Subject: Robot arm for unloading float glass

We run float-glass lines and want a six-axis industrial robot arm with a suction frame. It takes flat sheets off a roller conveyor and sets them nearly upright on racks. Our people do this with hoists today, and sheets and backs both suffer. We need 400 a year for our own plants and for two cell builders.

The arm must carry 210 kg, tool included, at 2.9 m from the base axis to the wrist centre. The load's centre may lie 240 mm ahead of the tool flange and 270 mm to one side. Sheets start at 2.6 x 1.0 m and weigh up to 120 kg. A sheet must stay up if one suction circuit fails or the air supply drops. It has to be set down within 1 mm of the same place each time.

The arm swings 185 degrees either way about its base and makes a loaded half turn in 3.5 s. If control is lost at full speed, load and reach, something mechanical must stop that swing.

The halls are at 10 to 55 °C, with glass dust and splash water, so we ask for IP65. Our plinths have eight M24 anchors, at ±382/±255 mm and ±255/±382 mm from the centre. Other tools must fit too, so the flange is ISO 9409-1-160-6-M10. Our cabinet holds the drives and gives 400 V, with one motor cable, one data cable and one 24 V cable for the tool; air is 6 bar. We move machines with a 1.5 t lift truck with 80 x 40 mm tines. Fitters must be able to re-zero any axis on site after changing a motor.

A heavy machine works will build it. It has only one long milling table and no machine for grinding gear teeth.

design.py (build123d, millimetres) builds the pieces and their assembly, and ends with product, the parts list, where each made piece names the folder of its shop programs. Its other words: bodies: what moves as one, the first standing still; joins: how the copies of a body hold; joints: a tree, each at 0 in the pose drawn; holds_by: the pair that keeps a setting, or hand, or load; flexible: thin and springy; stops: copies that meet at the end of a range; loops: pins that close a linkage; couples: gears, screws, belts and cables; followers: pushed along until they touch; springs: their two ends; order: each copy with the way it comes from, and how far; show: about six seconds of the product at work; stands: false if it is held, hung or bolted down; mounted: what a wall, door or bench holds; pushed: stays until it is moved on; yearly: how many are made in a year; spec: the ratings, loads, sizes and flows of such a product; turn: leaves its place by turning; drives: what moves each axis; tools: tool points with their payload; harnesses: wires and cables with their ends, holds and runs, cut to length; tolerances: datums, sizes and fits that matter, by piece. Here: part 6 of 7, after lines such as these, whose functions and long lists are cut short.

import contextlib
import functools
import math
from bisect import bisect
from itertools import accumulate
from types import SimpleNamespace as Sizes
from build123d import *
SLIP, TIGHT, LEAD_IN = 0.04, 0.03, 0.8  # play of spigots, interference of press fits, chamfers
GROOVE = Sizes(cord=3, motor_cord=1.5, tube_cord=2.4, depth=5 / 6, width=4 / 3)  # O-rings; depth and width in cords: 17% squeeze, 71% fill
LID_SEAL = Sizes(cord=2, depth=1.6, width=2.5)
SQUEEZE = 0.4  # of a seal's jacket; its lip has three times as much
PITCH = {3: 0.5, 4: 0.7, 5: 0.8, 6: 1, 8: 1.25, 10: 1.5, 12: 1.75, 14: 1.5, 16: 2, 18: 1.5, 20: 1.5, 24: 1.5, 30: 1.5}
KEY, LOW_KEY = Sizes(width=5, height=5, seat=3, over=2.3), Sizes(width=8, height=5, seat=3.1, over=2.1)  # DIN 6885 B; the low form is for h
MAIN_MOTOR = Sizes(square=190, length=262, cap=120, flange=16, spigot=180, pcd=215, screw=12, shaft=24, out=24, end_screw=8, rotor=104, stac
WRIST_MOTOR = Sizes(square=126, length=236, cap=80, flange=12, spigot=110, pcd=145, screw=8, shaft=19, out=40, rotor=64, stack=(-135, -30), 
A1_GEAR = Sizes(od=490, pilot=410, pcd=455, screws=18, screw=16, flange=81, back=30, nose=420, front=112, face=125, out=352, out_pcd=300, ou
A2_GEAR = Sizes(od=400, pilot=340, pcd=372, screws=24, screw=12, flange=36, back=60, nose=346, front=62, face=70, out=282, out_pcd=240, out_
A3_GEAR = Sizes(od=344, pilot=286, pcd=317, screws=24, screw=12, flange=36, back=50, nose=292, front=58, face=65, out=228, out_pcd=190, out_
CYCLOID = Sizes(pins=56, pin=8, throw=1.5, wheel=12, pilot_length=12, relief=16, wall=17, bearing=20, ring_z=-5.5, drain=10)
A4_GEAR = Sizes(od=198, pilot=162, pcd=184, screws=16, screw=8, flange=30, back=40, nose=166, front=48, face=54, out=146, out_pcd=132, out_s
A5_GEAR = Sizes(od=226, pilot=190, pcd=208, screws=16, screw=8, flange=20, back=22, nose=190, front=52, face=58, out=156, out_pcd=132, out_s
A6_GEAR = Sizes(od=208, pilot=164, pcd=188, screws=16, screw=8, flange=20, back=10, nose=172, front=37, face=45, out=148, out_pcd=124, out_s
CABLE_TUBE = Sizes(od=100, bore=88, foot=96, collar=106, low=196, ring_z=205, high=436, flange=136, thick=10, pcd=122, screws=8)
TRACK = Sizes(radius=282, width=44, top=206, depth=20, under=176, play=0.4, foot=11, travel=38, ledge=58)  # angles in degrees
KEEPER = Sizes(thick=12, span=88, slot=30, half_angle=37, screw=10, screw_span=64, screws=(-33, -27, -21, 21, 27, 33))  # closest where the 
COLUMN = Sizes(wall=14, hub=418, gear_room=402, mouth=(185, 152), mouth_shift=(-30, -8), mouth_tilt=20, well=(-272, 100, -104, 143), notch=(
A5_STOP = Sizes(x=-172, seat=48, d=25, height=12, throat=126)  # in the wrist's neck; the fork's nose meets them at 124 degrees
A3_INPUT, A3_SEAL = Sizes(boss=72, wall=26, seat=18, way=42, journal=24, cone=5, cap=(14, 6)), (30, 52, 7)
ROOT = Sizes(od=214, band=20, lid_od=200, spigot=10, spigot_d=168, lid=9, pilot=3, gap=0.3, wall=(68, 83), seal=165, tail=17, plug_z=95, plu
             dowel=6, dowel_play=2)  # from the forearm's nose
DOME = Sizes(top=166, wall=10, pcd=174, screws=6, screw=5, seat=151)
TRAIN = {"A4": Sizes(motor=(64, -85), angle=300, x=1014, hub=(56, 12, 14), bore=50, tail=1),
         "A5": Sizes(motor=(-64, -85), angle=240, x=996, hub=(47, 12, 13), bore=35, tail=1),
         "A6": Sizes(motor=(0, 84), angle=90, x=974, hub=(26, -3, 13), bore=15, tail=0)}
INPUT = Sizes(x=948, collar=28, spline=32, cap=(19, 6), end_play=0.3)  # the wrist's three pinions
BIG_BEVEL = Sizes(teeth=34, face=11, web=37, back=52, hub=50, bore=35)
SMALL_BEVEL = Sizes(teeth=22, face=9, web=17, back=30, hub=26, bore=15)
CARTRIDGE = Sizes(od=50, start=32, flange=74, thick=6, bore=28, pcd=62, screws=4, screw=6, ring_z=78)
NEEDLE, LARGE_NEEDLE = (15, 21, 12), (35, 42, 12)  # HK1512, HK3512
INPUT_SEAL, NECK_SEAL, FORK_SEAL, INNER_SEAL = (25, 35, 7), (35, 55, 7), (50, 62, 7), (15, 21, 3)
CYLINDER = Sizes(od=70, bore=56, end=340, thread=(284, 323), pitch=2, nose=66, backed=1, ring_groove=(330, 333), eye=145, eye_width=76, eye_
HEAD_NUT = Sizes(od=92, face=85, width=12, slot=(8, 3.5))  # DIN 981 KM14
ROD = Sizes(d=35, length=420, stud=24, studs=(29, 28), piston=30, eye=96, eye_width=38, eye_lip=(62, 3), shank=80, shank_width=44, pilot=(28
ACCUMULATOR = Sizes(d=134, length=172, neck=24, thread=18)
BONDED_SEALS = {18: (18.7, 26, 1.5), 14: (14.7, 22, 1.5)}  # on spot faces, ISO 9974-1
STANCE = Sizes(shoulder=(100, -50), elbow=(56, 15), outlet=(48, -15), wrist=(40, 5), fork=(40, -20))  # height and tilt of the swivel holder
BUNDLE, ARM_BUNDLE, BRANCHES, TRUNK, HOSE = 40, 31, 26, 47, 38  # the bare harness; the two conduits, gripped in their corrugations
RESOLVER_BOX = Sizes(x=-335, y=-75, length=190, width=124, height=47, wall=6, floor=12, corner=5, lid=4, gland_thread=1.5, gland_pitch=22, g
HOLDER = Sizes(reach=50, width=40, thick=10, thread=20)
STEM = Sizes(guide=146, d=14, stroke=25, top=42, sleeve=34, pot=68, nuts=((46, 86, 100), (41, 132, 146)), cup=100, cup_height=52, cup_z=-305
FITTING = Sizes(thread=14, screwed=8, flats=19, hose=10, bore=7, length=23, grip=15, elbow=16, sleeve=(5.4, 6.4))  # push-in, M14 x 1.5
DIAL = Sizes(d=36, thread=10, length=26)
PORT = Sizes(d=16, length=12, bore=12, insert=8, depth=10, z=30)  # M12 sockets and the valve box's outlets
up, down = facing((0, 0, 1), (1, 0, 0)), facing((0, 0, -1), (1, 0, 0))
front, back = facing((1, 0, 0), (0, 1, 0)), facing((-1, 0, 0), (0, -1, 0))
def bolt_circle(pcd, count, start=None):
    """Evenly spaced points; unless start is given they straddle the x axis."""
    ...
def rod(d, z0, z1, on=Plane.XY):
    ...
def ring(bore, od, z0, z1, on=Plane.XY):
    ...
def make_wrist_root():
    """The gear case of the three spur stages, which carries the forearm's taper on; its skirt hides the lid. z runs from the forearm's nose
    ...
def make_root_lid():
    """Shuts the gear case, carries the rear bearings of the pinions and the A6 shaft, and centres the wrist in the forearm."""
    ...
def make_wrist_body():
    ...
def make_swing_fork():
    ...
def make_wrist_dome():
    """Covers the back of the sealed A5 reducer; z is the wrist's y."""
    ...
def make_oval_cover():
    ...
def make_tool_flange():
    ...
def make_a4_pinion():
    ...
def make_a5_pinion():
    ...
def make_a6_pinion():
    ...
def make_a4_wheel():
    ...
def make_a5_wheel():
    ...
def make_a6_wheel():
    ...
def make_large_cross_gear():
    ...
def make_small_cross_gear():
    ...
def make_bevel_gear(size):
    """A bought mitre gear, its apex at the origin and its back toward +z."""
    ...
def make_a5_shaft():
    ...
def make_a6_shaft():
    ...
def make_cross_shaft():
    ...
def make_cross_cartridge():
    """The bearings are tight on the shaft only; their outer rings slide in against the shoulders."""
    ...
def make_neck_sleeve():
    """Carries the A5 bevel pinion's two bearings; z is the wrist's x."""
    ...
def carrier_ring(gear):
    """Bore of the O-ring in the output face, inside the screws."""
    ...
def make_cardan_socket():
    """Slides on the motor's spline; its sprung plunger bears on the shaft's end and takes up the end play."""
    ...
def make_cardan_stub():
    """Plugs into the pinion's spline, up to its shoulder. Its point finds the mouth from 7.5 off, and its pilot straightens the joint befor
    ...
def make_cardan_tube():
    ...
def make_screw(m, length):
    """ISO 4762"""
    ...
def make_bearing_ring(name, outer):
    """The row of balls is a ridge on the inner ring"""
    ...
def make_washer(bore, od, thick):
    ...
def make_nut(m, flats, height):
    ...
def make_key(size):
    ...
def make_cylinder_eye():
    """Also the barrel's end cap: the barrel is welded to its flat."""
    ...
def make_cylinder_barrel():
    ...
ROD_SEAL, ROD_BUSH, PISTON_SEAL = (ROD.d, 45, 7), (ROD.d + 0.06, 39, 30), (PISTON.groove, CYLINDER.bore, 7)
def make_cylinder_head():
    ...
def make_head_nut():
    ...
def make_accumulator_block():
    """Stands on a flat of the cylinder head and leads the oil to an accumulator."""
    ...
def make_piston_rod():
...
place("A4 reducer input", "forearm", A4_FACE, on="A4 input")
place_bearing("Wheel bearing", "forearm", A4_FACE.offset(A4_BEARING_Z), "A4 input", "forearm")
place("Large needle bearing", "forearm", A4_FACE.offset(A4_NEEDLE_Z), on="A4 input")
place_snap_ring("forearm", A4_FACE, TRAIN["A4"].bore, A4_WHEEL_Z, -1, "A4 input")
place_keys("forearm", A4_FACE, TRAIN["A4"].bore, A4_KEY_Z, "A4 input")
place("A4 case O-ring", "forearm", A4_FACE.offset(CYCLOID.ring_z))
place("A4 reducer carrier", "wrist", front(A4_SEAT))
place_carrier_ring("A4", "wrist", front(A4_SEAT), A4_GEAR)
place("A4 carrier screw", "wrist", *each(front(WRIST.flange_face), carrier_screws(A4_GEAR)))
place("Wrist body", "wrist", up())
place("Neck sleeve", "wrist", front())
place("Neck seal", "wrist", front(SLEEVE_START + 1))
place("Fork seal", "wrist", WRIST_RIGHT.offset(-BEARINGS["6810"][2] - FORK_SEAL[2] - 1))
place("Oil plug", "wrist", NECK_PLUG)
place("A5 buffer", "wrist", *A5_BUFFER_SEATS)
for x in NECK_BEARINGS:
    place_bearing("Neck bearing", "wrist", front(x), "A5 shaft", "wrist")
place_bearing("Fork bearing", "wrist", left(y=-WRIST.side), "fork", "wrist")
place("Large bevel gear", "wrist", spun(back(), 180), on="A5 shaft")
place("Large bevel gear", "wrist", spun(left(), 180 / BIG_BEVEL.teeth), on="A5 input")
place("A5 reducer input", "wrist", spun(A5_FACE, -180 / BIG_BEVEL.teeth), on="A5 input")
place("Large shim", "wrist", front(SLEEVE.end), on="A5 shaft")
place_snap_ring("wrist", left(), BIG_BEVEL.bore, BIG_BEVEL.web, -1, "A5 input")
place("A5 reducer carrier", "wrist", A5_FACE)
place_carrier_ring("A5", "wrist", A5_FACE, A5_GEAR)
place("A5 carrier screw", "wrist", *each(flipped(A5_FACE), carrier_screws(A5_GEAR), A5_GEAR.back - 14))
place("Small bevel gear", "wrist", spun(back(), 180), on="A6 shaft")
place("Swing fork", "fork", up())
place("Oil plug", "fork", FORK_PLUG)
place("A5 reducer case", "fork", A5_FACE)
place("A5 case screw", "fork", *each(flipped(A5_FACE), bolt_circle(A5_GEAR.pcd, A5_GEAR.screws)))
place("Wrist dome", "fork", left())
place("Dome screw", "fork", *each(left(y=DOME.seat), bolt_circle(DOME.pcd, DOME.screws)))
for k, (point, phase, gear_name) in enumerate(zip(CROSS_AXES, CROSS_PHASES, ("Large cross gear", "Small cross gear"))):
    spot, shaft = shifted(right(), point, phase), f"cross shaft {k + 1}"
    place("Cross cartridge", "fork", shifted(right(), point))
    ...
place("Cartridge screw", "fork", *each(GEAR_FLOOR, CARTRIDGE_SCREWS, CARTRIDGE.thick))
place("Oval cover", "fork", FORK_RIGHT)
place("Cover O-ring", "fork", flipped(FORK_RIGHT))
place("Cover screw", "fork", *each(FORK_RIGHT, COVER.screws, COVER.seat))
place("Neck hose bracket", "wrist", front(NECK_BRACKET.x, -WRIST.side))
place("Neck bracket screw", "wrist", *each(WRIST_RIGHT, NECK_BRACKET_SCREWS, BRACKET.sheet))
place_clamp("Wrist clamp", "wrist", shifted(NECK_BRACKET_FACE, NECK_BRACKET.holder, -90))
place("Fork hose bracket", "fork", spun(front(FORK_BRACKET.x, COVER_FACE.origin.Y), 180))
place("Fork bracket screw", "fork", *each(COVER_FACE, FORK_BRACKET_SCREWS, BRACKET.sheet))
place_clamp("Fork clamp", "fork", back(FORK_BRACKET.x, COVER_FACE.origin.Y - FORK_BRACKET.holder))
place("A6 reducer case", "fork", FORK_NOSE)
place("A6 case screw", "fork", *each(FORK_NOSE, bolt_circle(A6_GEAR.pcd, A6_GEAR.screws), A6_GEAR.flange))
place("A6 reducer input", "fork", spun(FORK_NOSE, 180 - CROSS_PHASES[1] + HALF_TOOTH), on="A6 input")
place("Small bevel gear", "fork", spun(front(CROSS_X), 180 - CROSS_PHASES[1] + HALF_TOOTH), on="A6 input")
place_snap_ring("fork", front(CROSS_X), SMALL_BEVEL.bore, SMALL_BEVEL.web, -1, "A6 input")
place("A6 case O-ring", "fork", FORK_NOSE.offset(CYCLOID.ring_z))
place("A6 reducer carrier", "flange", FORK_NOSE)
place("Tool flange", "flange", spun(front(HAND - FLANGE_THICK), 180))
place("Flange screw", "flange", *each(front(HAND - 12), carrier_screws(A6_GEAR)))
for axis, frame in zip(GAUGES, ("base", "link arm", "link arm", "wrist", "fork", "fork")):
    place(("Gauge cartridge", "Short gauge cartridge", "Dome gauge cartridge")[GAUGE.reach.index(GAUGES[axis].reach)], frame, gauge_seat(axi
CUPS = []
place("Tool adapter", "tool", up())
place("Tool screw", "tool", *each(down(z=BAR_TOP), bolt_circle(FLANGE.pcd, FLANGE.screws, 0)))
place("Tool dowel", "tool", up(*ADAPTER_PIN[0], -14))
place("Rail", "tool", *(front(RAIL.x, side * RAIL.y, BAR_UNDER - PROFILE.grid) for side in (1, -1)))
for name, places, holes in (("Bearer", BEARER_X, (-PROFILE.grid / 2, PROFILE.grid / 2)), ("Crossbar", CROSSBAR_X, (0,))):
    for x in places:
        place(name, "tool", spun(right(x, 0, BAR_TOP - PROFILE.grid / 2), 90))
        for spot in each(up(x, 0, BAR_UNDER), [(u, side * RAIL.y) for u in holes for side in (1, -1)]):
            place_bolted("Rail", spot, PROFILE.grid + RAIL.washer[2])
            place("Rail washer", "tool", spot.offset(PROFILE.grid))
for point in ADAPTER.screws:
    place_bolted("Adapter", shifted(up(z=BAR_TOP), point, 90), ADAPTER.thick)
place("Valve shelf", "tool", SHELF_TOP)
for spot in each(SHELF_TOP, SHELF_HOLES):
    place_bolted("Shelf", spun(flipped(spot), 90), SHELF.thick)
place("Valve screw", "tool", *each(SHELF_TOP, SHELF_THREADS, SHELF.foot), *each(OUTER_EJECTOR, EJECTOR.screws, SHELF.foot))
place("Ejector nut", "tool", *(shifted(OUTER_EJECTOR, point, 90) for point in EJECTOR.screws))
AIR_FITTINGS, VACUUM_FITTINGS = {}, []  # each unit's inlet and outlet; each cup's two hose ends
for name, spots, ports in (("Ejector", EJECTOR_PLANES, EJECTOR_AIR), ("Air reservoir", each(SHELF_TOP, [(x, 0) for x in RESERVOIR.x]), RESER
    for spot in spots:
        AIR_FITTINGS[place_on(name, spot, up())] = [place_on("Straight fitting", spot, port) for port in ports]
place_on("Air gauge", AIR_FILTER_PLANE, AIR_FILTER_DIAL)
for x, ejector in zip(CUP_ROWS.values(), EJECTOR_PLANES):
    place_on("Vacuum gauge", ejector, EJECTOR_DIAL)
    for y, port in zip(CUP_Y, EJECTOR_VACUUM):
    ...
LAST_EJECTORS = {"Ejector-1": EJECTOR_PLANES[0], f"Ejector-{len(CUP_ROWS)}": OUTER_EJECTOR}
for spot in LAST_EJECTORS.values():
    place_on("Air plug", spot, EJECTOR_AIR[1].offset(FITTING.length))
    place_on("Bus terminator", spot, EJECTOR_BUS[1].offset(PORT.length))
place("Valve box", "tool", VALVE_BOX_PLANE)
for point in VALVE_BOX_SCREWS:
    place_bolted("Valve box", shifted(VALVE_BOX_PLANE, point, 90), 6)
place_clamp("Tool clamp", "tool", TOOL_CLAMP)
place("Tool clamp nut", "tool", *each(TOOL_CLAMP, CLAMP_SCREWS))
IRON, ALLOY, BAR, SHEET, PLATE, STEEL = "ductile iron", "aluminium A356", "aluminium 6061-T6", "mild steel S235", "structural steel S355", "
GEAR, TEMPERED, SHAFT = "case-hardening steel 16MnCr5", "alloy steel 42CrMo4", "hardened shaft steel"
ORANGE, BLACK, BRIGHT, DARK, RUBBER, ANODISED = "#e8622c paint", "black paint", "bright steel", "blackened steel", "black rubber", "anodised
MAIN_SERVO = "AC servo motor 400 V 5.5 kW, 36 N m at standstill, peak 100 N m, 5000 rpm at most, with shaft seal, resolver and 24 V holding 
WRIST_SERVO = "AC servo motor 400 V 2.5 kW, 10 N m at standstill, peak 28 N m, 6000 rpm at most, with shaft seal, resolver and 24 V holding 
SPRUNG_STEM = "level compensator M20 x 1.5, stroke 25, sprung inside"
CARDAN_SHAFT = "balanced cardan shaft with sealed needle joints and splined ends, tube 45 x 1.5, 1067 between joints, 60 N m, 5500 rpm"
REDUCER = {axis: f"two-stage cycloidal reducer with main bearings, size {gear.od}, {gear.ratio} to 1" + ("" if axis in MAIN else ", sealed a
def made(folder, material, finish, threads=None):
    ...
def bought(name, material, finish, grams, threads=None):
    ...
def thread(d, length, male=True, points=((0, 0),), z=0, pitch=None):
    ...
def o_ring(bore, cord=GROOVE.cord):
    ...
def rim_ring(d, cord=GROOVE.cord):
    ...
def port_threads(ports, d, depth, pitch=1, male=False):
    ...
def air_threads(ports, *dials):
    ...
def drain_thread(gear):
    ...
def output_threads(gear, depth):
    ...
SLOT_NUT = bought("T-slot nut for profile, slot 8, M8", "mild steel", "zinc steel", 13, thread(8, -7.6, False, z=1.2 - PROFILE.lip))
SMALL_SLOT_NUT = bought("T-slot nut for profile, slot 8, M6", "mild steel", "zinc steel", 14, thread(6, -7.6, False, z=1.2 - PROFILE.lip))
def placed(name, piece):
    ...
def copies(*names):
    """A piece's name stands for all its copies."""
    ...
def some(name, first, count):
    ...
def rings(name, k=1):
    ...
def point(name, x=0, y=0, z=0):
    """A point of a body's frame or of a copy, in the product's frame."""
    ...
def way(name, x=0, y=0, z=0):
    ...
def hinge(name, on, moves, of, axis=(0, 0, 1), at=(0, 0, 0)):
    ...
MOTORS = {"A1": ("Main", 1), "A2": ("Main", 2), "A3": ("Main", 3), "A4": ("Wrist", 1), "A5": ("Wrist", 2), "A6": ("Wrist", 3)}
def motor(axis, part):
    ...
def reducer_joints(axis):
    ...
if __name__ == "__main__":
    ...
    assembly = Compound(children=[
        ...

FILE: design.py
        *placed("Drain plug", make_oil_plug(CYCLOID.drain, 8, 14, 3, 5)),  # Drain plug
        *placed("Filler plug", make_oil_plug(CYCLOID.drain, 8, 14, 3, 5)),  # Filler plug
        *placed("Breather", make_breather()),  # Breather
        *placed("Earth stud", make_earth_stud()),  # Earth stud
        *placed("Earth nut", make_nut(8, 13, 6.8)),  # Earth nut
        *placed("Stem nut", make_nut(HOLDER.thread, 30, 10)),  # Stem nut
        *placed("Cable tube seal", make_lip_seal(CABLE_TUBE.od, COLUMN.seal, 12)),  # Cable tube seal
        *placed("A3 input seal", make_lip_seal(*A3_SEAL)),  # A3 input seal
        *placed("A3 pinion bearing inner ring", make_bearing_ring("6906", outer=False)),  # A3 pinion bearing inner ring
        *placed("A3 pinion bearing outer ring", make_bearing_ring("6906", outer=True)),  # A3 pinion bearing outer ring
        *placed("A3 pinion cap", rod(A3_INPUT.cap[0] + SQUEEZE, 0, A3_INPUT.cap[1])),  # A3 pinion cap
        *placed("Oil plug", make_oil_plug(18, 12, 23, 4, 8)),  # Oil plug
        *placed("Stop buffer", make_stop_buffer()),  # Stop buffer
        *placed("Buffer screw", make_screw(8, 30)),  # Buffer screw
        *placed("Stop dog", make_stop_dog()),  # Stop dog
        *placed("Dog screw", make_screw(16, 130)),  # Dog screw
        *placed("Dog buffer", make_dog_buffer()),  # Dog buffer
        *placed("Drag stop", make_drag_stop()),  # Drag stop
        *placed("Crush tube", make_crush_tube()),  # Crush tube
        *placed("Track keeper", make_track_keeper()),  # Track keeper
        *placed("Inner track keeper", make_inner_track_keeper()),  # Inner track keeper
        *placed("Track screw", make_screw(KEEPER.screw, 30)),  # Track screw
        *placed("Harness carrier", make_harness_carrier()),  # Harness carrier
        *placed("Rear conduit bracket", make_rear_conduit_bracket()),  # Rear conduit bracket
        *placed("Side conduit bracket", make_side_conduit_bracket()),  # Side conduit bracket
        *placed("Harness carrier screw", make_screw(8, 20)),  # Harness carrier screw
        *placed("Bracket screw", make_screw(8, 20)),  # Bracket screw
        *placed("Resolver box", make_resolver_box()),  # Resolver box
        *placed("Resolver box lid", make_resolver_box_lid()),  # Resolver box lid
        *placed("Resolver board", make_resolver_board()),  # Resolver board
        *placed("Resolver box screw", make_screw(5, 12)),  # Resolver box screw
        *placed("Resolver lid screw", make_screw(4, 12)),  # Resolver lid screw
        *placed("Board screw", make_screw(3, 6)),  # Board screw
        *placed("Board post", make_board_post()),  # Board post
        *placed("Cable gland", make_cable_gland()),  # Cable gland
        *placed("Harness clamp", make_conduit_clamp(BUNDLE)),  # Harness clamp
        *placed("Harness clamp screw", make_screw(6, 20)),  # Harness clamp screw
        *placed("Carrier clamp", make_conduit_clamp(ARM_BUNDLE)),  # Carrier clamp
        *placed("Carrier clamp screw", make_screw(6, 16)),  # Carrier clamp screw
        *placed("Conduit clamp", make_conduit_clamp(TRUNK)),  # Conduit clamp
        *placed("Conduit clamp screw", make_screw(6, 16)),  # Conduit clamp screw
        *placed("Forearm clamp", make_conduit_clamp(TRUNK)),  # Forearm clamp
        *placed("Forearm clamp screw", make_screw(6, 20)),  # Forearm clamp screw
        *placed("Shoulder clamp", make_conduit_clamp(TRUNK, *STANCE.shoulder)),  # Shoulder clamp
        *placed("Shoulder clamp screw", make_screw(6, 20)),  # Shoulder clamp screw
        *placed("Elbow clamp", make_conduit_clamp(TRUNK, *STANCE.elbow)),  # Elbow clamp
        *placed("Elbow clamp screw", make_screw(6, 20)),  # Elbow clamp screw
        *placed("Hose clamp", make_conduit_clamp(HOSE)),  # Hose clamp
        *placed("Hose clamp screw", make_screw(6, 16)),  # Hose clamp screw
        *placed("Hose outlet", make_conduit_clamp(HOSE, *STANCE.outlet)),  # Hose outlet
        *placed("Hose outlet screw", make_screw(6, 16)),  # Hose outlet screw
        *placed("Neck hose bracket", make_neck_hose_bracket()),  # Neck hose bracket
        *placed("Neck bracket screw", make_screw(6, 16)),  # Neck bracket screw
        *placed("Wrist clamp", make_conduit_clamp(HOSE, *STANCE.wrist)),  # Wrist clamp
        *placed("Wrist clamp screw", make_screw(6, 16)),  # Wrist clamp screw
        *placed("Fork hose bracket", make_fork_hose_bracket()),  # Fork hose bracket
        *placed("Fork bracket screw", make_screw(6, 16)),  # Fork bracket screw
        *placed("Fork clamp", make_conduit_clamp(HOSE, *STANCE.fork)),  # Fork clamp
        *placed("Fork clamp screw", make_screw(6, 16)),  # Fork clamp screw
        *placed("Hose socket", make_hose_socket()),  # Hose socket
        *placed("Hose socket screw", make_screw(6, 16)),  # Hose socket screw
        *placed("Tool clamp", make_conduit_clamp(HOSE)),  # Tool clamp
        *placed("Tool clamp screw", make_screw(6, 20)),  # Tool clamp screw
        *placed("Tool clamp nut", make_slot_nut(6)),  # Tool clamp nut
        *placed("Branch clamp", make_conduit_clamp(BRANCHES)),  # Branch clamp
        *placed("Branch clamp screw", make_screw(6, 16)),  # Branch clamp screw
        *placed("Hose boom", make_hose_boom()),  # Hose boom
        *placed("Boom screw", make_screw(8, 20)),  # Boom screw
        *placed("Cylinder eye", make_cylinder_eye()),  # Cylinder eye
        *placed("Cylinder barrel", make_cylinder_barrel()),  # Cylinder barrel
        *placed("Cylinder head", make_cylinder_head()),  # Cylinder head
        *placed("Head nut", make_head_nut()),  # Head nut
        *placed("Accumulator block", make_accumulator_block()),  # Accumulator block
        *placed("Piston rod", make_piston_rod()),  # Piston rod
        *placed("Piston", make_piston()),  # Piston
        *placed("Rod eye", make_rod_eye()),  # Rod eye
        *placed("Pivot pin", make_pivot_pin()),  # Pivot pin
        *placed("Eye pin", make_eye_pin()),  # Eye pin
        *placed("Pivot cap", make_pivot_cap()),  # Pivot cap
        *placed("Pivot screw", make_screw(12, 30)),  # Pivot screw
        *placed("Block screw", make_screw(6, 40)),  # Block screw
        *placed("Eye bearing inner ring", make_bearing_ring("SL04 5008", outer=False)),  # Eye bearing inner ring
        *placed("Eye bearing outer ring", make_bearing_ring("SL04 5008", outer=True)),  # Eye bearing outer ring
        *placed("Accumulator", make_accumulator()),  # Accumulator
        *placed("Pressure gauge", make_pressure_gauge()),  # Pressure gauge
        *placed("Filling valve", make_filling_valve()),  # Filling valve
        *placed("Bursting disc", make_bursting_disc()),  # Bursting disc
        *placed("Bonded seal 14", make_washer(*BONDED_SEALS[14])),  # Bonded seal 14
        *placed("Bonded seal 18", make_washer(*BONDED_SEALS[18])),  # Bonded seal 18
        *placed("Rod seal", make_u_cup(*ROD_SEAL)),  # Rod seal
        *placed("Rod bush", ring(*ROD_BUSH[:2], 0, ROD_BUSH[2])),  # Rod bush
        *placed("Rod bellows", make_bellows(EYE_DISTANCE - ROD.shank - CYLINDER.head_end)),  # Rod bellows
        *placed("Piston seal", make_u_cup(*PISTON_SEAL)),  # Piston seal
        *placed("Piston O-ring", make_o_ring(*rim_ring(ROD.pilot[0], LID_SEAL.cord))),  # Piston O-ring
        *placed("Port O-ring", make_o_ring(9, 2)),  # Port O-ring
        *placed("Wrist root", make_wrist_root()),  # Wrist root
        *placed("Root lid", make_root_lid()),  # Root lid
        *placed("Root lid O-ring", make_o_ring(ROOT.seal, LID_SEAL.cord)),  # Root lid O-ring
        *placed("Root lid screw", make_screw(5, 16)),  # Root lid screw
        *placed("Root screw", make_screw(6, 45)),  # Root screw
        *placed("Root dowel", rod(ROOT.dowel, 0, 16)),  # Root dowel
        *placed("Cardan socket", make_cardan_socket()),  # Cardan socket
        *placed("Cardan tube", make_cardan_tube()),  # Cardan tube
        *placed("Cardan stub", make_cardan_stub()),  # Cardan stub
        *placed("Pinion cap", rod(INPUT.cap[0] + SQUEEZE, 0, INPUT.cap[1])),  # Pinion cap
        *placed("Pinion seal", make_lip_seal(*INPUT_SEAL)),  # Pinion seal
        *placed("Neck seal", make_lip_seal(*NECK_SEAL)),  # Neck seal
        *placed("Fork seal", make_lip_seal(*FORK_SEAL)),  # Fork seal
        *placed("Inner shaft seal", make_inner_seal(*INNER_SEAL)),  # Inner shaft seal
        *placed("Cartridge O-ring", make_o_ring(*rim_ring(CARTRIDGE.od, LID_SEAL.cord))),  # Cartridge O-ring
        *placed("A5 buffer", make_round_buffer(A5_STOP.d + SQUEEZE, A5_STOP.height)),  # A5 buffer
        *placed("Wrist body", make_wrist_body()),  # Wrist body
        *placed("Swing fork", make_swing_fork()),  # Swing fork
        *placed("Wrist dome", make_wrist_dome()),  # Wrist dome
        *placed("Oval cover", make_oval_cover()),  # Oval cover
        *placed("Tool flange", make_tool_flange()),  # Tool flange
        *placed("Dome screw", make_screw(5, 20)),  # Dome screw
        *placed("Cover screw", make_screw(6, 16)),  # Cover screw
        *placed("Cartridge screw", make_screw(6, 16)),  # Cartridge screw
        *placed("A4 pinion", make_a4_pinion()),  # A4 pinion
        *placed("A4 wheel", make_a4_wheel()),  # A4 wheel
        *placed("A5 pinion", make_a5_pinion()),  # A5 pinion

        *placed("A5 wheel", make_a5_wheel()),  # A5 wheel
        *placed("A5 shaft", make_a5_shaft()),  # A5 shaft
        *placed("A6 pinion", make_a6_pinion()),  # A6 pinion
        *placed("A6 wheel", make_a6_wheel()),  # A6 wheel
        *placed("A6 shaft", make_a6_shaft()),  # A6 shaft
        *placed("Large cross gear", make_large_cross_gear()),  # Large cross gear
        *placed("Small cross gear", make_small_cross_gear()),  # Small cross gear
        *placed("Cross shaft", make_cross_shaft()),  # Cross shaft
        *placed("Cross cartridge", make_cross_cartridge()),  # Cross cartridge
        *placed("Neck sleeve", make_neck_sleeve()),  # Neck sleeve
        *placed("Large bevel gear", make_bevel_gear(BIG_BEVEL)),  # Large bevel gear
        *placed("Small bevel gear", make_bevel_gear(SMALL_BEVEL)),  # Small bevel gear
        *placed("Key", make_key(KEY)),  # Key
        *placed("Low key", make_key(LOW_KEY)),  # Low key
        *placed("Needle bearing", ring(NEEDLE[0] + SLIP, NEEDLE[1] + TIGHT, 0, NEEDLE[2])),  # Needle bearing
        *placed("Large needle bearing", ring(LARGE_NEEDLE[0] + SLIP, LARGE_NEEDLE[1] + TIGHT, 0, LARGE_NEEDLE[2])),  # Large needle bearing
        *placed("Centre bearing inner ring", make_bearing_ring("6820", outer=False)),  # Centre bearing inner ring
        *placed("Centre bearing outer ring", make_bearing_ring("6820", outer=True)),  # Centre bearing outer ring
        *placed("Tail bearing inner ring", make_bearing_ring("6202", outer=False)),  # Tail bearing inner ring
        *placed("Tail bearing outer ring", make_bearing_ring("6202", outer=True)),  # Tail bearing outer ring
        *placed("Pinion bearing inner ring", make_bearing_ring("6905", outer=False)),  # Pinion bearing inner ring
        *placed("Pinion bearing outer ring", make_bearing_ring("6905", outer=True)),  # Pinion bearing outer ring
        *placed("Cross bearing inner ring", make_bearing_ring("6002", outer=False)),  # Cross bearing inner ring
        *placed("Cross bearing outer ring", make_bearing_ring("6002", outer=True)),  # Cross bearing outer ring
        *placed("Wheel bearing inner ring", make_bearing_ring("6810", outer=False)),  # Wheel bearing inner ring
        *placed("Wheel bearing outer ring", make_bearing_ring("6810", outer=True)),  # Wheel bearing outer ring
        *placed("Neck bearing inner ring", make_bearing_ring("6907", outer=False)),  # Neck bearing inner ring
        *placed("Neck bearing outer ring", make_bearing_ring("6907", outer=True)),  # Neck bearing outer ring
        *placed("Fork bearing inner ring", make_bearing_ring("6810", outer=False)),  # Fork bearing inner ring
        *placed("Fork bearing outer ring", make_bearing_ring("6810", outer=True)),  # Fork bearing outer ring
        *placed("Tool adapter", make_tool_adapter()),  # Tool adapter
        *placed("Rail", make_rail()),  # Rail
        *placed("Bearer", make_bearer()),  # Bearer
        *placed("Crossbar", make_crossbar()),  # Crossbar
        *placed("Cup holder", make_cup_holder()),  # Cup holder
        *placed("Tool screw", make_screw(10, 30)),  # Tool screw
        *placed("Tool dowel", make_tool_dowel()),  # Tool dowel
        *placed("Rail screw", make_screw(8, 55)),  # Rail screw
        *placed("Rail nut", make_slot_nut()),  # Rail nut
        *placed("Adapter screw", make_screw(8, 25)),  # Adapter screw
        *placed("Adapter nut", make_slot_nut()),  # Adapter nut
        *placed("Valve shelf", make_valve_shelf()),  # Valve shelf
        *placed("Shelf screw", make_screw(8, 20)),  # Shelf screw
        *placed("Shelf nut", make_slot_nut()),  # Shelf nut
        *placed("Valve screw", make_screw(6, 16)),  # Valve screw
        *placed("Ejector nut", make_slot_nut(6)),  # Ejector nut
        *placed("Holder screw", make_screw(8, 20)),  # Holder screw
        *placed("Holder nut", make_slot_nut()),  # Holder nut
        *placed("Valve box screw", make_screw(8, 16)),  # Valve box screw
        *placed("Valve box nut", make_slot_nut()),  # Valve box nut
        *placed("Stem guide", make_stem_guide()),  # Stem guide
        *placed("Stem plunger", make_stem_plunger()),  # Stem plunger
        *placed("Suction cup", make_suction_cup()),  # Suction cup
        *placed("Ejector", make_ejector()),  # Ejector
        *placed("Cup filter", make_cup_filter()),  # Cup filter
        *placed("Air reservoir", make_air_reservoir()),  # Air reservoir
        *placed("Air filter", make_air_filter()),  # Air filter
        *placed("Vacuum gauge", make_dial_gauge()),  # Vacuum gauge
        *placed("Air gauge", make_dial_gauge()),  # Air gauge
        *placed("Straight fitting", make_straight_fitting()),  # Straight fitting
        *placed("Elbow fitting", make_elbow_fitting()),  # Elbow fitting
        *placed("Air plug", make_air_plug()),  # Air plug
        *placed("Bus terminator", make_bus_terminator()),  # Bus terminator
        *placed("Valve box", make_valve_box()),  # Valve box
    ])

product = {
    "name": "Six-axis industrial robot arm with a suction frame for glass",
    "yearly": 400,
    "pieces": {
        "Base": made("base", IRON, BLACK),
        "Cable tube": made("cable_tube", PLATE, BRIGHT),
        "Cable tube screw": {"bought": "ISO4762 M6x20"},
        "Connector panel": made("connector_panel", SHEET, BLACK),
        "Panel gasket": bought("flat gasket 330 x 270 x 2, self-adhesive, cut to the connector panel", "rubber NBR", RUBBER, 68),
        "Option plate": made("option_plate", SHEET, BLACK),
        "Option plate screw": {"bought": "ISO4762 M4x8"},
        "Base lid": made("base_lid", SHEET, BLACK),
        "Base floor": made("base_floor", SHEET, BLACK),
        "Glide sheet": made("glide_sheet", "acetal (POM)", "black plastic"),
        "Glide washer": {"bought": "ISO7089 M6"},
        "Glide screw": {"bought": "ISO4762 M6x8"},
        "Floor screw": {"bought": "ISO4762 M6x12"},
        "Gauge bracket": made("gauge_bracket", SHEET, BLACK),
        "Panel screw": {"bought": "ISO4762 M6x16"},
        "Base lid screw": {"bought": "ISO4762 M6x12"},
        "Motor socket screw": {"bought": "ISO4762 M4x8"},
        "Gauge bracket screw": {"bought": "ISO4762 M6x25"},
        "Gauge dowel": {"bought": "ISO8734 6x16"},
        "Motor socket": bought("heavy-duty motor connector, bulkhead housing size 24 with back shell, 690 V: three modules of 4 x 40 A, three of 8 x 16 A, two earth terminals", "aluminium", "grey paint", 620),
        "Data socket": bought("M23 data socket, panel mounting", "brass", "chrome", 60, thread(20, -16)),
        "Air coupling": bought("bulkhead air coupling for 10 mm hose", "brass", "chrome", 55, thread(20, -16)),
        "Tool socket": bought("M17 tool signal socket, panel mounting", "brass", "chrome", 45, thread(20, -16)),
        "Blanking plug": bought("blanking plug M20 x 1.5", "PA6", "light grey plastic", 6, thread(20, -10)),
        "Lock nut": bought("lock nut M20 x 1.5", "brass", "chrome", 6, thread(20, 4, male=False)),
        "Gauge cartridge": bought("zeroing gauge cartridge with sprung pin and cap, reach 58, stroke 4", "stainless steel", BRIGHT, 30, thread(8, -6)),
        "Short gauge cartridge": bought("zeroing gauge cartridge with sprung pin and cap, reach 23, stroke 4", "stainless steel", BRIGHT, 22, thread(8, -6)),
        "Dome gauge cartridge": bought("zeroing gauge cartridge with sprung pin and cap, reach 10, stroke 4", "stainless steel", BRIGHT, 18, thread(8, -6)),
        "Column": made("column", IRON, ORANGE),
        "Link arm": made("link_arm", IRON, ORANGE),
        "Forearm": made("forearm", ALLOY, ORANGE),
        "A1 reducer case": bought(REDUCER["A1"], STEEL, ORANGE, 51000),
        "A1 bearing ring": bought(REDUCER["A1"], STEEL, BLACK, 19400, drain_thread(A1_GEAR)),
        "A1 reducer carrier": bought(REDUCER["A1"], STEEL, DARK, 42000, output_threads(A1_GEAR, 32)),
        "A1 cycloidal disc": bought(REDUCER["A1"], STEEL, BRIGHT, 5200),
        "A1 reducer crank": bought(REDUCER["A1"], STEEL, BRIGHT, 1900),
        "A1 main bearing": bought(REDUCER["A1"], "bearing steel", BRIGHT, 3300),
        "A1 output seal": bought(REDUCER["A1"], "rubber FKM", RUBBER, 150),
        "A1 pinion": bought(REDUCER["A1"], STEEL, BRIGHT, 400),
        "A2 reducer case": bought(REDUCER["A2"], STEEL, ORANGE, 22500, drain_thread(A2_GEAR)),
        "A2 reducer carrier": bought(REDUCER["A2"], STEEL, DARK, 26500, output_threads(A2_GEAR, 32)),
        "A2 cycloidal disc": bought(REDUCER["A2"], STEEL, BRIGHT, 6300),
        "A2 reducer crank": bought(REDUCER["A2"], STEEL, BRIGHT, 2000),
        "A2 main bearing": bought(REDUCER["A2"], "bearing steel", BRIGHT, 2700),
        "A2 output seal": bought(REDUCER["A2"], "rubber FKM", RUBBER, 120),
        "A2 pinion": bought(REDUCER["A2"], STEEL, BRIGHT, 250),
        "A3 reducer case": bought(REDUCER["A3"], STEEL, ORANGE, 17500, drain_thread(A3_GEAR)),
        "A3 reducer carrier": bought(REDUCER["A3"], STEEL, DARK, 16500, output_threads(A3_GEAR, 32)),
        "A3 cycloidal disc": bought(REDUCER["A3"], STEEL, BRIGHT, 4100),
        "A3 reducer crank": bought(REDUCER["A3"], STEEL, BRIGHT, 1350),
        "A3 main bearing": bought(REDUCER["A3"], "bearing steel", BRIGHT, 2200),
        "A3 output seal": bought(REDUCER["A3"], "rubber FKM", RUBBER, 100),
        "A3 pinion": bought(REDUCER["A3"], STEEL, BRIGHT, 750),
        "A1 centre gear": bought(REDUCER["A1"], STEEL, BRIGHT, 6400),
        "A4 reducer case": bought(REDUCER["A4"], STEEL, ORANGE, 5400),
        "A4 reducer carrier": bought(REDUCER["A4"], STEEL, DARK, 9200, output_threads(A4_GEAR, 21)),
        "A4 reducer input": bought(REDUCER["A4"], STEEL, BRIGHT, 700),
        "A5 reducer case": bought(REDUCER["A5"], STEEL, ORANGE, 6800, thread(DOME.screw, 14, False, bolt_circle(DOME.pcd, DOME.screws), -A5_GEAR.back)),
        "A5 reducer carrier": bought(REDUCER["A5"], STEEL, DARK, 10500),
        "A5 reducer input": bought(REDUCER["A5"], STEEL, BRIGHT, 750),
        "A6 reducer case": bought(REDUCER["A6"], STEEL, ORANGE, 3800),
        "A6 reducer carrier": bought(REDUCER["A6"], STEEL, DARK, 6900, output_threads(A6_GEAR, 21)),
        "A6 reducer input": bought(REDUCER["A6"], STEEL, BRIGHT, 300),
        "A1 case screw": {"bought": "ISO4762 M16x110"},
        "A1 carrier screw": {"bought": "ISO4762 M16x55"},
        "A2 case screw": {"bought": "ISO4762 M12x60"},
        "A2 carrier screw": {"bought": "ISO4762 M16x75"},
        "A3 case screw": {"bought": "ISO4762 M12x60"},
        "A3 carrier screw": {"bought": "ISO4762 M16x60"},
        "A4 case screw": {"bought": "ISO4762 M8x180"},
        "A4 carrier screw": {"bought": "ISO4762 M8x30"},
        "A5 case screw": {"bought": "ISO4762 M8x35"},
        "A5 carrier screw": {"bought": "ISO4762 M10x80"},
        "A6 case screw": {"bought": "ISO4762 M8x35"},
        "Flange screw": {"bought": "ISO4762 M10x35"},
        "Main motor screw": {"bought": "ISO4762 M12x35"},
        "Wrist motor screw": {"bought": "ISO4762 M8x30"},
        "Main motor housing": bought(MAIN_SERVO, "aluminium", BLACK, 6500),
        "Main motor stator": bought(MAIN_SERVO, "electrical steel", "copper", 9800),
        "Main motor rotor": bought(MAIN_SERVO, STEEL, BRIGHT, 7200, thread(8, -18, False, z=MAIN_MOTOR.out)),
        "Main motor brake": bought(MAIN_SERVO, STEEL, DARK, 2400),
        "Main motor resolver": bought(MAIN_SERVO, "electrical steel", "copper", 250),
        "Main motor bearing": bought(MAIN_SERVO, "bearing steel", BRIGHT, 130),
        "Wrist motor housing": bought(WRIST_SERVO, "aluminium", BLACK, 2900),
        "Wrist motor stator": bought(WRIST_SERVO, "electrical steel", "copper", 3900),
        "Wrist motor rotor": bought(WRIST_SERVO, STEEL, BRIGHT, 2700),
        "Wrist motor brake": bought(WRIST_SERVO, STEEL, DARK, 1200),
        "Wrist motor resolver": bought(WRIST_SERVO, "electrical steel", "copper", 250),
        "Wrist motor bearing": bought(WRIST_SERVO, "bearing steel", BRIGHT, 110),
        "Main motor O-ring": o_ring(*rim_ring(MAIN_MOTOR.spigot, GROOVE.motor_cord)),
        "Wrist motor O-ring": o_ring(*rim_ring(WRIST_MOTOR.spigot, GROOVE.motor_cord)),
        "A1 case O-ring": o_ring(*rim_ring(A1_GEAR.pilot)),
        "A2 case O-ring": o_ring(*rim_ring(A2_GEAR.pilot)),
        "A3 case O-ring": o_ring(*rim_ring(A3_GEAR.pilot)),
        "A4 case O-ring": o_ring(*rim_ring(A4_GEAR.pilot)),
        "A6 case O-ring": o_ring(*rim_ring(A6_GEAR.pilot)),
        "A1 carrier O-ring": o_ring(carrier_ring(A1_GEAR), GROOVE.cord),
        "A2 carrier O-ring": o_ring(carrier_ring(A2_GEAR), GROOVE.cord),
        "A3 carrier O-ring": o_ring(carrier_ring(A3_GEAR), GROOVE.cord),
        "A4 carrier O-ring": o_ring(carrier_ring(A4_GEAR), GROOVE.cord),
        "A5 carrier O-ring": o_ring(carrier_ring(A5_GEAR), GROOVE.cord),
        "Cable tube O-ring": o_ring(*rim_ring(CABLE_TUBE.foot, GROOVE.tube_cord)),
        "Barrel O-ring": o_ring(CYLINDER.nose - SQUEEZE, LID_SEAL.cord),
        "Cover O-ring": bought("O-ring 177 x 2, NBR 70", "rubber NBR", RUBBER, 2),
        "Resolver lid seal": bought("O-ring 180 x 2, soft silicone", "silicone", RUBBER, 2),
        "Main pinion screw": {"bought": "ISO4762 M8x25"},
        "Keeper screw": {"bought": "ISO4762 M8x16"},
        "Pin keeper": made("pin_keeper", SHEET, BLACK),
        "Rail washer": bought("thick washer DIN7349 8.4 x 21 x 4", "mild steel", "zinc steel", 9),
        "Eye spacer": bought("spacer ring 40 x 50 x 8.5", "mild steel", BRIGHT, 46),
        "Small shim": bought("laminated shim 15 x 26 x 2, peeled to set the play", "mild steel", BRIGHT, 5),
        "Large shim": bought("laminated shim 35 x 45 x 2, peeled to set the play", "mild steel", BRIGHT, 10),
        "Thrust bearing": bought("needle thrust bearing AXK1528 with two washers, 15 x 28 x 4", "bearing steel", BRIGHT, 10),
        "Snap ring 15": bought("snap ring SW15 for shafts", "spring steel", DARK, 1) | {"flexible": True},
        "Snap ring 35": bought("snap ring SW35 for shafts", "spring steel", DARK, 3) | {"flexible": True},
        "Snap ring 50": bought("snap ring SW50 for shafts", "spring steel", DARK, 4) | {"flexible": True},
        "Drain plug": bought("screw plug DIN908 M10x1 with seal", "mild steel", "zinc steel", 7, thread(CYCLOID.drain, -8, pitch=1)),
        "Filler plug": bought("screw plug DIN908 M10x1 with seal", "mild steel", "zinc steel", 7, thread(CYCLOID.drain, -8, pitch=1)),
        "Breather": bought("sintered breather plug M5", "brass", "brass", 2, thread(5, -5)),
        "Earth stud": bought("earthing stud M8 with toothed collar and nut", "mild steel", "zinc steel", 20, thread(8, -12)),
        "Earth nut": {"bought": "ISO4032 M8"},
        "Stem nut": {"bought": "ISO4035 M20x1.5"},
        "Cable tube seal": bought("rotary shaft seal 100 x 120 x 12, FKM", "rubber FKM", RUBBER, 70),
        "A3 input seal": bought("rotary shaft seal 30 x 52 x 7, FKM", "rubber FKM", RUBBER, 16),
        "A3 pinion bearing inner ring": bought("sealed ball bearing 6906-2RS C3, 30 x 47 x 9", "bearing steel", BRIGHT, 17),
        "A3 pinion bearing outer ring": bought("sealed ball bearing 6906-2RS C3, 30 x 47 x 9", "bearing steel", BRIGHT, 27),
        "A3 pinion cap": bought("end cover seal 14 x 6", "rubber NBR", RUBBER, 2),
        "Oil plug": bought("magnetic screw plug DIN908 M18x1.5 with seal", "mild steel", "zinc steel", 32, thread(18, -12)),
        "Stop buffer": bought("stop buffer 46 x 32 x 40, polyurethane on a steel sleeve", "TPU", "black plastic", 75),
        "Buffer screw": {"bought": "ISO4762 M8x30"},
        "Stop dog": made("stop_dog", TEMPERED, ORANGE),
        "Dog screw": {"bought": "ISO4762 M16x130"},
        "Dog buffer": bought("stop buffer 50 x 10, polyurethane on a steel plate with M10 stud", "TPU", "black plastic", 60, thread(10, -12)),
        "Drag stop": made("drag_stop", TEMPERED, DARK),
        "Crush tube": made("crush_tube", SHEET, DARK),
        "Track keeper": made("track_keeper", PLATE, BLACK),
        "Inner track keeper": made("inner_track_keeper", PLATE, BLACK),
        "Track screw": {"bought": "ISO4762 M10x30"},
        "Harness carrier": made("harness_carrier", PLATE, BLACK),
        "Rear conduit bracket": made("rear_conduit_bracket", PLATE, BLACK),
        "Side conduit bracket": made("side_conduit_bracket", PLATE, BLACK),
        "Harness carrier screw": {"bought": "ISO4762 M8x20"},
        "Bracket screw": {"bought": "ISO4762 M8x20"},
        "Resolver box": made("resolver_box", BAR, BLACK),
        "Resolver box lid": made("resolver_box_lid", SHEET, BLACK),
        "Resolver board": made("resolver_board", "FR4", "green plastic"),
        "Resolver box screw": {"bought": "ISO4762 M5x12"},
        "Resolver lid screw": {"bought": "ISO4762 M4x12"},
        "Board screw": {"bought": "ISO4762 M3x6"},
        "Board post": bought("hexagon standoff M3 x 8, male and female", "brass", "brass", 2, thread(3, -4.5) + thread(3, -6, False, z=RESOLVER_BOX.post)),
        "Cable gland": bought("screening cable gland M12 x 1.5", "brass", "chrome", 14, thread(12, -7, pitch=RESOLVER_BOX.gland_thread)),
        "Harness clamp": bought("hinged harness clamp, polyamide", "PA6", "black plastic", 90),
        "Harness clamp screw": {"bought": "ISO4762 M6x20"},
        "Carrier clamp": bought("hinged carrier clamp, polyamide", "PA6", "black plastic", 90),
        "Carrier clamp screw": {"bought": "ISO4762 M6x16"},
        "Conduit clamp": bought("hinged conduit clamp, polyamide", "PA6", "black plastic", 90),
        "Conduit clamp screw": {"bought": "ISO4762 M6x16"},
        "Forearm clamp": bought("hinged forearm clamp, polyamide", "PA6", "black plastic", 90),
        "Forearm clamp screw": {"bought": "ISO4762 M6x20"},
        "Shoulder clamp": bought("hinged shoulder clamp, polyamide", "PA6", "black plastic", 160),
        "Shoulder clamp screw": {"bought": "ISO4762 M6x20"},
        "Elbow clamp": bought("hinged elbow clamp, polyamide", "PA6", "black plastic", 110),
        "Elbow clamp screw": {"bought": "ISO4762 M6x20"},
        "Hose clamp": bought("hinged hose clamp, polyamide", "PA6", "black plastic", 90),
        "Hose clamp screw": {"bought": "ISO4762 M6x16"},
        "Hose outlet": bought("hinged hose clamp on a swivel foot, polyamide", "PA6", "black plastic", 105),
        "Hose outlet screw": {"bought": "ISO4762 M6x16"},
        "Neck hose bracket": made("neck_hose_bracket", PLATE, BLACK),
        "Neck bracket screw": {"bought": "ISO4762 M6x16"},
        "Wrist clamp": bought("hinged hose clamp on a swivel foot, polyamide", "PA6", "black plastic", 95),
        "Wrist clamp screw": {"bought": "ISO4762 M6x16"},
        "Fork hose bracket": made("fork_hose_bracket", PLATE, BLACK),
        "Fork bracket screw": {"bought": "ISO4762 M6x16"},
        "Fork clamp": bought("hinged hose clamp on a swivel foot, polyamide", "PA6", "black plastic", 95),
        "Fork clamp screw": {"bought": "ISO4762 M6x16"},
        "Hose socket": bought("heavy-duty socket size 6 in a surface housing, four contacts and an air module", "aluminium", BLACK, 280),
        "Hose socket screw": {"bought": "ISO4762 M6x16"},
        "Tool clamp": bought("hinged hose clamp, polyamide", "PA6", "black plastic", 90),
        "Tool clamp screw": {"bought": "ISO4762 M6x20"},
        "Tool clamp nut": SMALL_SLOT_NUT,
        "Branch clamp": bought("hinged branch clamp, polyamide", "PA6", "black plastic", 90),
        "Branch clamp screw": {"bought": "ISO4762 M6x16"},
        "Hose boom": made("hose_boom", PLATE, ORANGE),
        "Boom screw": {"bought": "ISO4762 M8x20"},
        "Cylinder eye": made("cylinder_eye", PLATE, BLACK),
        "Cylinder barrel": made("cylinder_barrel", PLATE, BLACK, thread(CYLINDER.od, CYLINDER.thread[1] - CYLINDER.thread[0], z=CYLINDER.thread[0], pitch=CYLINDER.pitch)),
        "Cylinder head": made("cylinder_head", "steel C45", BLACK, [{"male": False, "d": CYLINDER.od, "pitch": CYLINDER.pitch, "from": [CYLINDER.head_from, 0, 0], "to": [CYLINDER.thread[1] - 1, 0, 0]}]),
        "Head nut": bought("slotted lock nut DIN981 KM14, M70 x 2", "steel C45", DARK, 230, thread(CYLINDER.od, HEAD_NUT.width, False, pitch=CYLINDER.pitch)),
        "Accumulator block": made("accumulator_block", "steel C45", BLACK),
        "Piston rod": made("piston_rod", SHAFT, BRIGHT, thread(ROD.stud, -25, z=-4) + thread(ROD.stud, 24, z=ROD.length + 4)),
        "Piston": made("piston", "phosphor bronze", "bronze", thread(ROD.stud, ROD.piston, False)),
        "Rod eye": made("rod_eye", "steel C45", BLACK, [{"male": False, "d": ROD.stud, "pitch": 1.5, "from": [-ROD.shank, 0, 0], "to": [31 - ROD.shank, 0, 0]}]),
        "Pivot pin": made("pivot_pin", TEMPERED, BRIGHT),
        "Eye pin": made("eye_pin", TEMPERED, BRIGHT),
        "Pivot cap": made("pivot_cap", "steel C45", DARK),
        "Pivot screw": {"bought": "ISO4762 M12x30"},
        "Block screw": {"bought": "ISO4762 M6x40"},
        "Eye bearing inner ring": bought("sealed cylindrical roller bearing SL04 5008, 40 x 68 x 38", "bearing steel", BRIGHT, 190),
        "Eye bearing outer ring": bought("sealed cylindrical roller bearing SL04 5008, 40 x 68 x 38", "bearing steel", BRIGHT, 360),
        "Accumulator": bought("diaphragm accumulator 0.95 L, 350 bar, nitrogen", STEEL, BLACK, 5200, thread(ACCUMULATOR.thread, -12)),
        "Pressure gauge": bought("pressure gauge 63, 0 to 400 bar, back entry", "stainless steel", BRIGHT, 210, thread(14, -12)),
        "Filling valve": bought("filling valve M14 x 1.5, 630 bar, with cap", STEEL, "zinc steel", 70, thread(14, -12)),
        "Bursting disc": bought("bursting disc plug M14 x 1.5, 330 bar", "stainless steel", BRIGHT, 50, thread(14, -12)),
        "Bonded seal 14": bought("bonded sealing washer 14.7 x 22 x 1.5, steel with NBR lip", "mild steel", "zinc steel", 2),
        "Bonded seal 18": bought("bonded sealing washer 18.7 x 26 x 1.5, steel with NBR lip", "mild steel", "zinc steel", 3),
        "Rod seal": bought("hydraulic rod seal 35 x 45 x 7, polyurethane U-cup with back-up ring, 400 bar", "TPU", "blue plastic", 5),
        "Rod bush": bought("wrapped bush 35 x 39 x 30", "bronze", "bronze", 52),
        "Rod bellows": bought("rod bellows 36 x 64, 110 to 360 long", "rubber NBR", RUBBER, 140),
        "Piston seal": bought("hydraulic piston seal 56 x 46 x 7, polyurethane U-cup with back-up ring, 400 bar", "TPU", "blue plastic", 6),
        "Piston O-ring": o_ring(*rim_ring(ROD.pilot[0], LID_SEAL.cord)),
        "Port O-ring": {"bought": "ORING 9x2"},
        "Wrist root": made("wrist_root", ALLOY, ORANGE),
        "Root lid": made("root_lid", BAR, ORANGE),
        "Root lid O-ring": o_ring(ROOT.seal, LID_SEAL.cord),
        "Root lid screw": {"bought": "ISO4762 M5x16"},
        "Root screw": {"bought": "ISO4762 M6x45"},
        "Root dowel": {"bought": "ISO8734 6x16"},
        "Cardan socket": bought(CARDAN_SHAFT, STEEL, DARK, 420),
        "Cardan tube": bought(CARDAN_SHAFT, STEEL, DARK, 2150),
        "Cardan stub": bought(CARDAN_SHAFT, STEEL, DARK, 295),
        "Pinion cap": bought("end cover seal 19 x 6", "rubber NBR", RUBBER, 3),
        "Pinion seal": bought("rotary shaft seal 25 x 35 x 7, FKM", "rubber FKM", RUBBER, 6),
        "Neck seal": bought("rotary shaft seal 35 x 55 x 7, FKM", "rubber FKM", RUBBER, 18),
        "Fork seal": bought("rotary shaft seal 50 x 62 x 7, FKM", "rubber FKM", RUBBER, 13),
        "Inner shaft seal": bought("rotary shaft seal G 15 x 21 x 3, NBR", "rubber NBR", RUBBER, 1),
        "Cartridge O-ring": o_ring(*rim_ring(CARTRIDGE.od, LID_SEAL.cord)),
        "A5 buffer": bought("press-in stop buffer 25 x 12, polyurethane", "TPU", "black plastic", 7),
        "Wrist body": made("wrist_body", IRON, ORANGE),
        "Swing fork": made("swing_fork", ALLOY, ORANGE),
        "Wrist dome": made("wrist_dome", ALLOY, ORANGE),
        "Oval cover": made("oval_cover", BAR, ORANGE),
        "Tool flange": made("tool_flange", TEMPERED, DARK),
        "Dome screw": {"bought": "ISO4762 M5x20"},
        "Cover screw": {"bought": "ISO4762 M6x16"},
        "Cartridge screw": {"bought": "ISO4762 M6x16"},
        "A4 pinion": made("a4_pinion", GEAR, BRIGHT),
        "A4 wheel": made("a4_wheel", GEAR, BRIGHT),
        "A5 pinion": made("a5_pinion", GEAR, BRIGHT),
        "A5 wheel": made("a5_wheel", GEAR, BRIGHT),
        "A5 shaft": made("a5_shaft", SHAFT, BRIGHT),
        "A6 pinion": made("a6_pinion", GEAR, BRIGHT),
        "A6 wheel": made("a6_wheel", GEAR, BRIGHT),
        "A6 shaft": made("a6_shaft", SHAFT, BRIGHT),
        "Large cross gear": made("large_cross_gear", GEAR, BRIGHT),
        "Small cross gear": made("small_cross_gear", GEAR, BRIGHT),
        "Cross shaft": made("cross_shaft", TEMPERED, BRIGHT),
        "Cross cartridge": made("cross_cartridge", "steel C45", BRIGHT),
        "Neck sleeve": made("neck_sleeve", "steel C45", BRIGHT),
        "Large bevel gear": bought("mitre gear, module 2, 34 teeth, case-hardened and ground", STEEL, BRIGHT, 190),
        "Small bevel gear": bought("mitre gear, module 2, 22 teeth, case-hardened and ground", STEEL, BRIGHT, 75),
        "Key": bought("parallel key DIN6885 B 5 x 5 x 12", "steel C45", BRIGHT, 2),
        "Low key": bought("parallel key DIN6885-3 B 8 x 5 x 12", "steel C45", BRIGHT, 4),
        "Needle bearing": bought("drawn cup needle bearing HK1512, 15 x 21 x 12", "bearing steel", BRIGHT, 11),
        "Large needle bearing": bought("drawn cup needle bearing HK3512, 35 x 42 x 12", "bearing steel", BRIGHT, 27),
        "Centre bearing inner ring": bought("ball bearing 6820-C3, 100 x 125 x 13", "bearing steel", BRIGHT, 130),
        "Centre bearing outer ring": bought("ball bearing 6820-C3, 100 x 125 x 13", "bearing steel", BRIGHT, 180),
        "Tail bearing inner ring": bought("ball bearing 6202, 15 x 35 x 11", "bearing steel", BRIGHT, 16),
        "Tail bearing outer ring": bought("ball bearing 6202, 15 x 35 x 11", "bearing steel", BRIGHT, 29),
        "Pinion bearing inner ring": bought("ball bearing 6905-C3, 25 x 42 x 9", "bearing steel", BRIGHT, 16),
        "Pinion bearing outer ring": bought("ball bearing 6905-C3, 25 x 42 x 9", "bearing steel", BRIGHT, 26),
        "Cross bearing inner ring": bought("ball bearing 6002-C3, 15 x 32 x 9", "bearing steel", BRIGHT, 11),
        "Cross bearing outer ring": bought("ball bearing 6002-C3, 15 x 32 x 9", "bearing steel", BRIGHT, 19),
        "Wheel bearing inner ring": bought("ball bearing 6810, 50 x 65 x 7", "bearing steel", BRIGHT, 22),
        "Wheel bearing outer ring": bought("ball bearing 6810, 50 x 65 x 7", "bearing steel", BRIGHT, 30),
        "Neck bearing inner ring": bought("sealed ball bearing 6907-2RS, 35 x 55 x 10", "bearing steel", BRIGHT, 30),
        "Neck bearing outer ring": bought("sealed ball bearing 6907-2RS, 35 x 55 x 10", "bearing steel", BRIGHT, 45),
        "Fork bearing inner ring": bought("sealed ball bearing 6810-2RS, 50 x 65 x 7", "bearing steel", BRIGHT, 20),
        "Fork bearing outer ring": bought("sealed ball bearing 6810-2RS, 50 x 65 x 7", "bearing steel", BRIGHT, 32),
        "Tool adapter": made("tool_adapter", BAR, ANODISED),
        "Rail": made("rail", "aluminium 6063-T6", ANODISED),
        "Bearer": made("bearer", "aluminium 6063-T6", ANODISED),
        "Crossbar": made("crossbar", "aluminium 6063-T6", ANODISED),
        "Cup holder": made("cup_holder", BAR, ANODISED),
        "Tool screw": {"bought": "ISO4762 M10x30"},
        "Tool dowel": bought("diamond locating pin 10 x 24, hardened", STEEL, BRIGHT, 12),
        "Rail screw": {"bought": "ISO4762 M8x55"},
        "Rail nut": SLOT_NUT,
        "Adapter screw": {"bought": "ISO4762 M8x25"},
        "Adapter nut": SLOT_NUT,
        "Valve shelf": made("valve_shelf", BAR, ANODISED),
        "Shelf screw": {"bought": "ISO4762 M8x20"},
        "Shelf nut": SLOT_NUT,
        "Valve screw": {"bought": "ISO4762 M6x16"},
        "Ejector nut": SMALL_SLOT_NUT,
        "Holder screw": {"bought": "ISO4762 M8x20"},
        "Holder nut": SLOT_NUT,
        "Valve box screw": {"bought": "ISO4762 M8x16"},
        "Valve box nut": SLOT_NUT,
        "Stem guide": bought(SPRUNG_STEM, "aluminium", ANODISED, 430, thread(HOLDER.thread, -20)),
        "Stem plunger": bought(SPRUNG_STEM, "stainless steel", BRIGHT, 310, thread(FITTING.thread, -14, False, z=STEM_END) + air_threads([down(z=-STEM.top)])),
        "Suction cup": bought("vacuum suction cup 100 mm, bellows of 1.5 folds, non-marking, 450 N at 0.8 bar of vacuum", "rubber NBR", "#d9dde6 plastic", 150, thread(FITTING.thread, -11)),
        "Ejector": bought("vacuum ejector with suction and blow-off valves, check valve and vacuum switch, 6 bar, 24 V", "aluminium", "black plastic", 620,
                          port_threads([EJECTOR_BUS[1].offset(PORT.length)], PORT.bore, PORT.depth) + air_threads(EJECTOR_AIR + EJECTOR_VACUUM, EJECTOR_DIAL)),
        "Cup filter": bought("vacuum filter with bowl and swivel nipple M14 x 1.5, 80 micron", "PA6", "#8f949c plastic", 55,
                             port_threads([front()], FITTING.thread, FITTING.screwed, PITCH[FITTING.thread], True) + air_threads([CUP_FILTER_OUTLET])),
        "Air reservoir": bought("air reservoir 0.5 l, 10 bar, on its foot", "aluminium", BLACK, 480, air_threads(RESERVOIR_AIR)),
        "Air filter": bought("compressed-air filter 5 micron with check valve, 10 bar", "aluminium", BLACK, 320, air_threads(AIR_FILTER_AIR, AIR_FILTER_DIAL)),
        "Vacuum gauge": bought("vacuum gauge 36 mm, -1 to 0 bar, M10 x 1 at the back", "brass", "chrome", 45, thread(DIAL.thread, -FITTING.screwed, pitch=1)),
        "Air gauge": bought("air gauge 36 mm, 0 to 10 bar, M10 x 1 at the back", "brass", "chrome", 45, thread(DIAL.thread, -FITTING.screwed, pitch=1)),
        "Straight fitting": bought("push-in fitting M14 x 1.5 for 10 mm hose, with its seal, 10 bar", "brass", "chrome", 28, thread(FITTING.thread, -FITTING.screwed)),
        "Elbow fitting": bought("push-in swivel elbow M14 x 1.5 for 10 mm hose, with its seal, 10 bar", "brass", "chrome", 48, thread(FITTING.thread, -FITTING.screwed)),
        "Air plug": bought("blanking plug for push-in fittings, 10 mm, 10 bar", "brass", "chrome", 18),
        "Bus terminator": bought("bus terminating plug M12, 120 ohm, IP67", "PA6", "black plastic", 12, thread(PORT.bore, 2 - PORT.depth, pitch=1)),
        "Valve box": bought("valve terminal in its enclosure, four valves 24 V 2 W, regulator and bus node", "aluminium", "#ccd3e0 paint", 5500),
    },

    "bodies": BODIES,
    # Every pressed gear is also keyed and held by a snap ring. The wrapped bush is drawn without its oversize
    # The reducers' and the track's screws are class 12.9; all other screws, the piston, the head's nut and the rod eye go in with thread lock.
    "joins": [
        ["Cylinder barrel-1", "Cylinder eye-1", "weld"], ["Panel gasket-1", "Connector panel-1", "glue"], *([copy, "Drag stop-1", "glue"] for copy in copies("Crush tube")),
        *([a, b, "press"] for a, b in [
            ("Cable tube seal-1", "Column-1"), ("A3 input seal-1", "Forearm-1"), ("Root dowel-1", "Wrist root-1"), ("Tool dowel-1", "Tool adapter-1"),
            ("A3 pinion bearing outer ring-1", "Forearm-1"), ("A3 pinion cap-1", "A3 pinion-1"), *((copy, "Base-1") for copy in copies("Gauge dowel")), *((plug, AIR_FITTINGS[ejector][1]) for plug, ejector in zip(copies("Air plug"), LAST_EJECTORS)),
            ("Pivot pin-1", "Column-1"), ("Eye pin-1", "Link arm-1"), ("Rod bush-1", "Cylinder head-1"), ("Neck sleeve-1", "Wrist body-1"),
            *zip(rings("Eye bearing", 1), ("Pivot pin-1", "Cylinder eye-1")), ("Eye bearing outer ring-2", "Rod eye-1"),
            *((copy, "A1 centre gear-1") for copy in copies("Centre bearing outer ring")), *((copy, "Root lid-1") for copy in copies("Pinion seal")),
            *((copy, "Wrist body-1") for copy in copies("Fork bearing outer ring", "Fork seal", "A5 buffer")), *((copy, "Neck sleeve-1") for copy in copies("Neck bearing outer ring", "Neck seal")),
            *((f"Cross bearing inner ring-{k + 1}", f"Cross shaft-{k // 2 + 1}") for k in range(4)),
            *((copy, f"{axis} pinion-1") for k, axis in enumerate(TRAIN, 1) for copy in (f"Pinion cap-{k}", *some("Pinion bearing inner ring", 2 * k - 1, 2))),
            ("A4 wheel-1", "A4 reducer input-1"), ("Large needle bearing-1", "A4 reducer input-1"), ("A6 wheel-1", "A6 shaft-1"),
            *((copy, "A5 shaft-1") for copy in copies("A5 wheel", "Needle bearing", "Inner shaft seal")),
            *zip(copies("Large bevel gear"), ("A5 shaft-1", "A5 reducer input-1")), *zip(copies("Small bevel gear"), ("A6 shaft-1", "Cross shaft-1", "Cross shaft-2", "A6 reducer input-1")),
            ("Large cross gear-1", "Cross shaft-1"), ("Small cross gear-1", "Cross shaft-2")])],
    # The ranges are the bare robot's and are kept by the controller; buffered stops back those of A1, A2, A3 and A5.
    # They bear the drives' peak torque, and that of A1 stops the loaded arm from full speed if its drive is cut; after a blow at speed they are renewed.
    # Bent by more than 85 degrees at A5 the suction frame can meet the forearm; the controller limits A5 to that while the frame is on.
    # The cups' stems are pressed to their outer stops by weight and by the springs inside them
    "joints": [
        hinge("A1", "base", "column", "column"), hinge("A2", "column", "link arm", "link arm", (0, 1, 0)), hinge("A3", "link arm", "forearm", "forearm", (0, 1, 0)),
        hinge("A4", "forearm", "wrist", "wrist", (1, 0, 0)), hinge("A5", "wrist", "fork", "fork", (0, 1, 0)), hinge("A6", "fork", "flange", "flange", (1, 0, 0)),
        *(hinge(f"{axis} rotor", "column" if axis in ("A1", "A2") else "forearm", f"{axis} rotor", motor(axis, "rotor")) for axis in MOTORS),
        *(joint for axis in MAIN for joint in reducer_joints(axis)),
        hinge("A1 centre gear", "column", "A1 centre gear", "A1 centre gear-1"),
        hinge("drag stop", "base", "drag stop", "Drag stop-1") | {"range": [-TRACK.travel, TRACK.travel]},
        *(hinge(shaft, "forearm", shaft, f"{axis} wheel-1") for axis, shaft in WHEEL_BODIES.items()),
        *(hinge(f"{axis} pinion", "forearm", f"{axis} pinion", f"{axis} pinion-1") for axis in TRAIN),
        *(hinge(f"{axis} cardan", "forearm", f"{axis} cardan", tube) for axis, tube in zip(TRAIN, copies("Cardan tube"))),
        hinge("A5 input", "fork", "A5 input", "Large bevel gear-2"), hinge("A6 input", "fork", "A6 input", "A6 reducer input-1"),
        *(hinge(f"cross shaft {k}", "fork", f"cross shaft {k}", f"Cross shaft-{k}") for k in (1, 2)),
        hinge("counterbalance pivot", "column", "cylinder", "cylinder", (0, 1, 0)),
        {"name": "counterbalance stroke", "type": "slide", "on": "cylinder", "moves": "rod", "at": point("cylinder", CYLINDER.head_end), "axis": way("cylinder", 1)},
        *({"name": cup, "type": "slide", "on": "flange", "moves": cup, "at": point(guide), "axis": way("tool", z=1), "range": [0, STEM.stroke], "holds_by": "load"}
          for cup, guide in zip(CUPS, copies("Stem guide")))],
    "stops": [{"joint": cup, "at": at, "between": pair} for cup, *pair in zip(CUPS, copies("Stem plunger"), copies("Stem guide")) for at in (0, STEM.stroke)]
             + [{"joint": "drag stop", "at": side * TRACK.travel, "between": ["Drag stop-1", "Base-1"]} for side in (1, -1)],
    "followers": [{"joint": "drag stop", "between": [tube, *copies("Dog buffer")], "pushed": True} for tube in copies("Crush tube")],
    "loops": [{"between": ["rod", "link arm"], "at": point("rod"), "axis": way("rod", y=1)}],
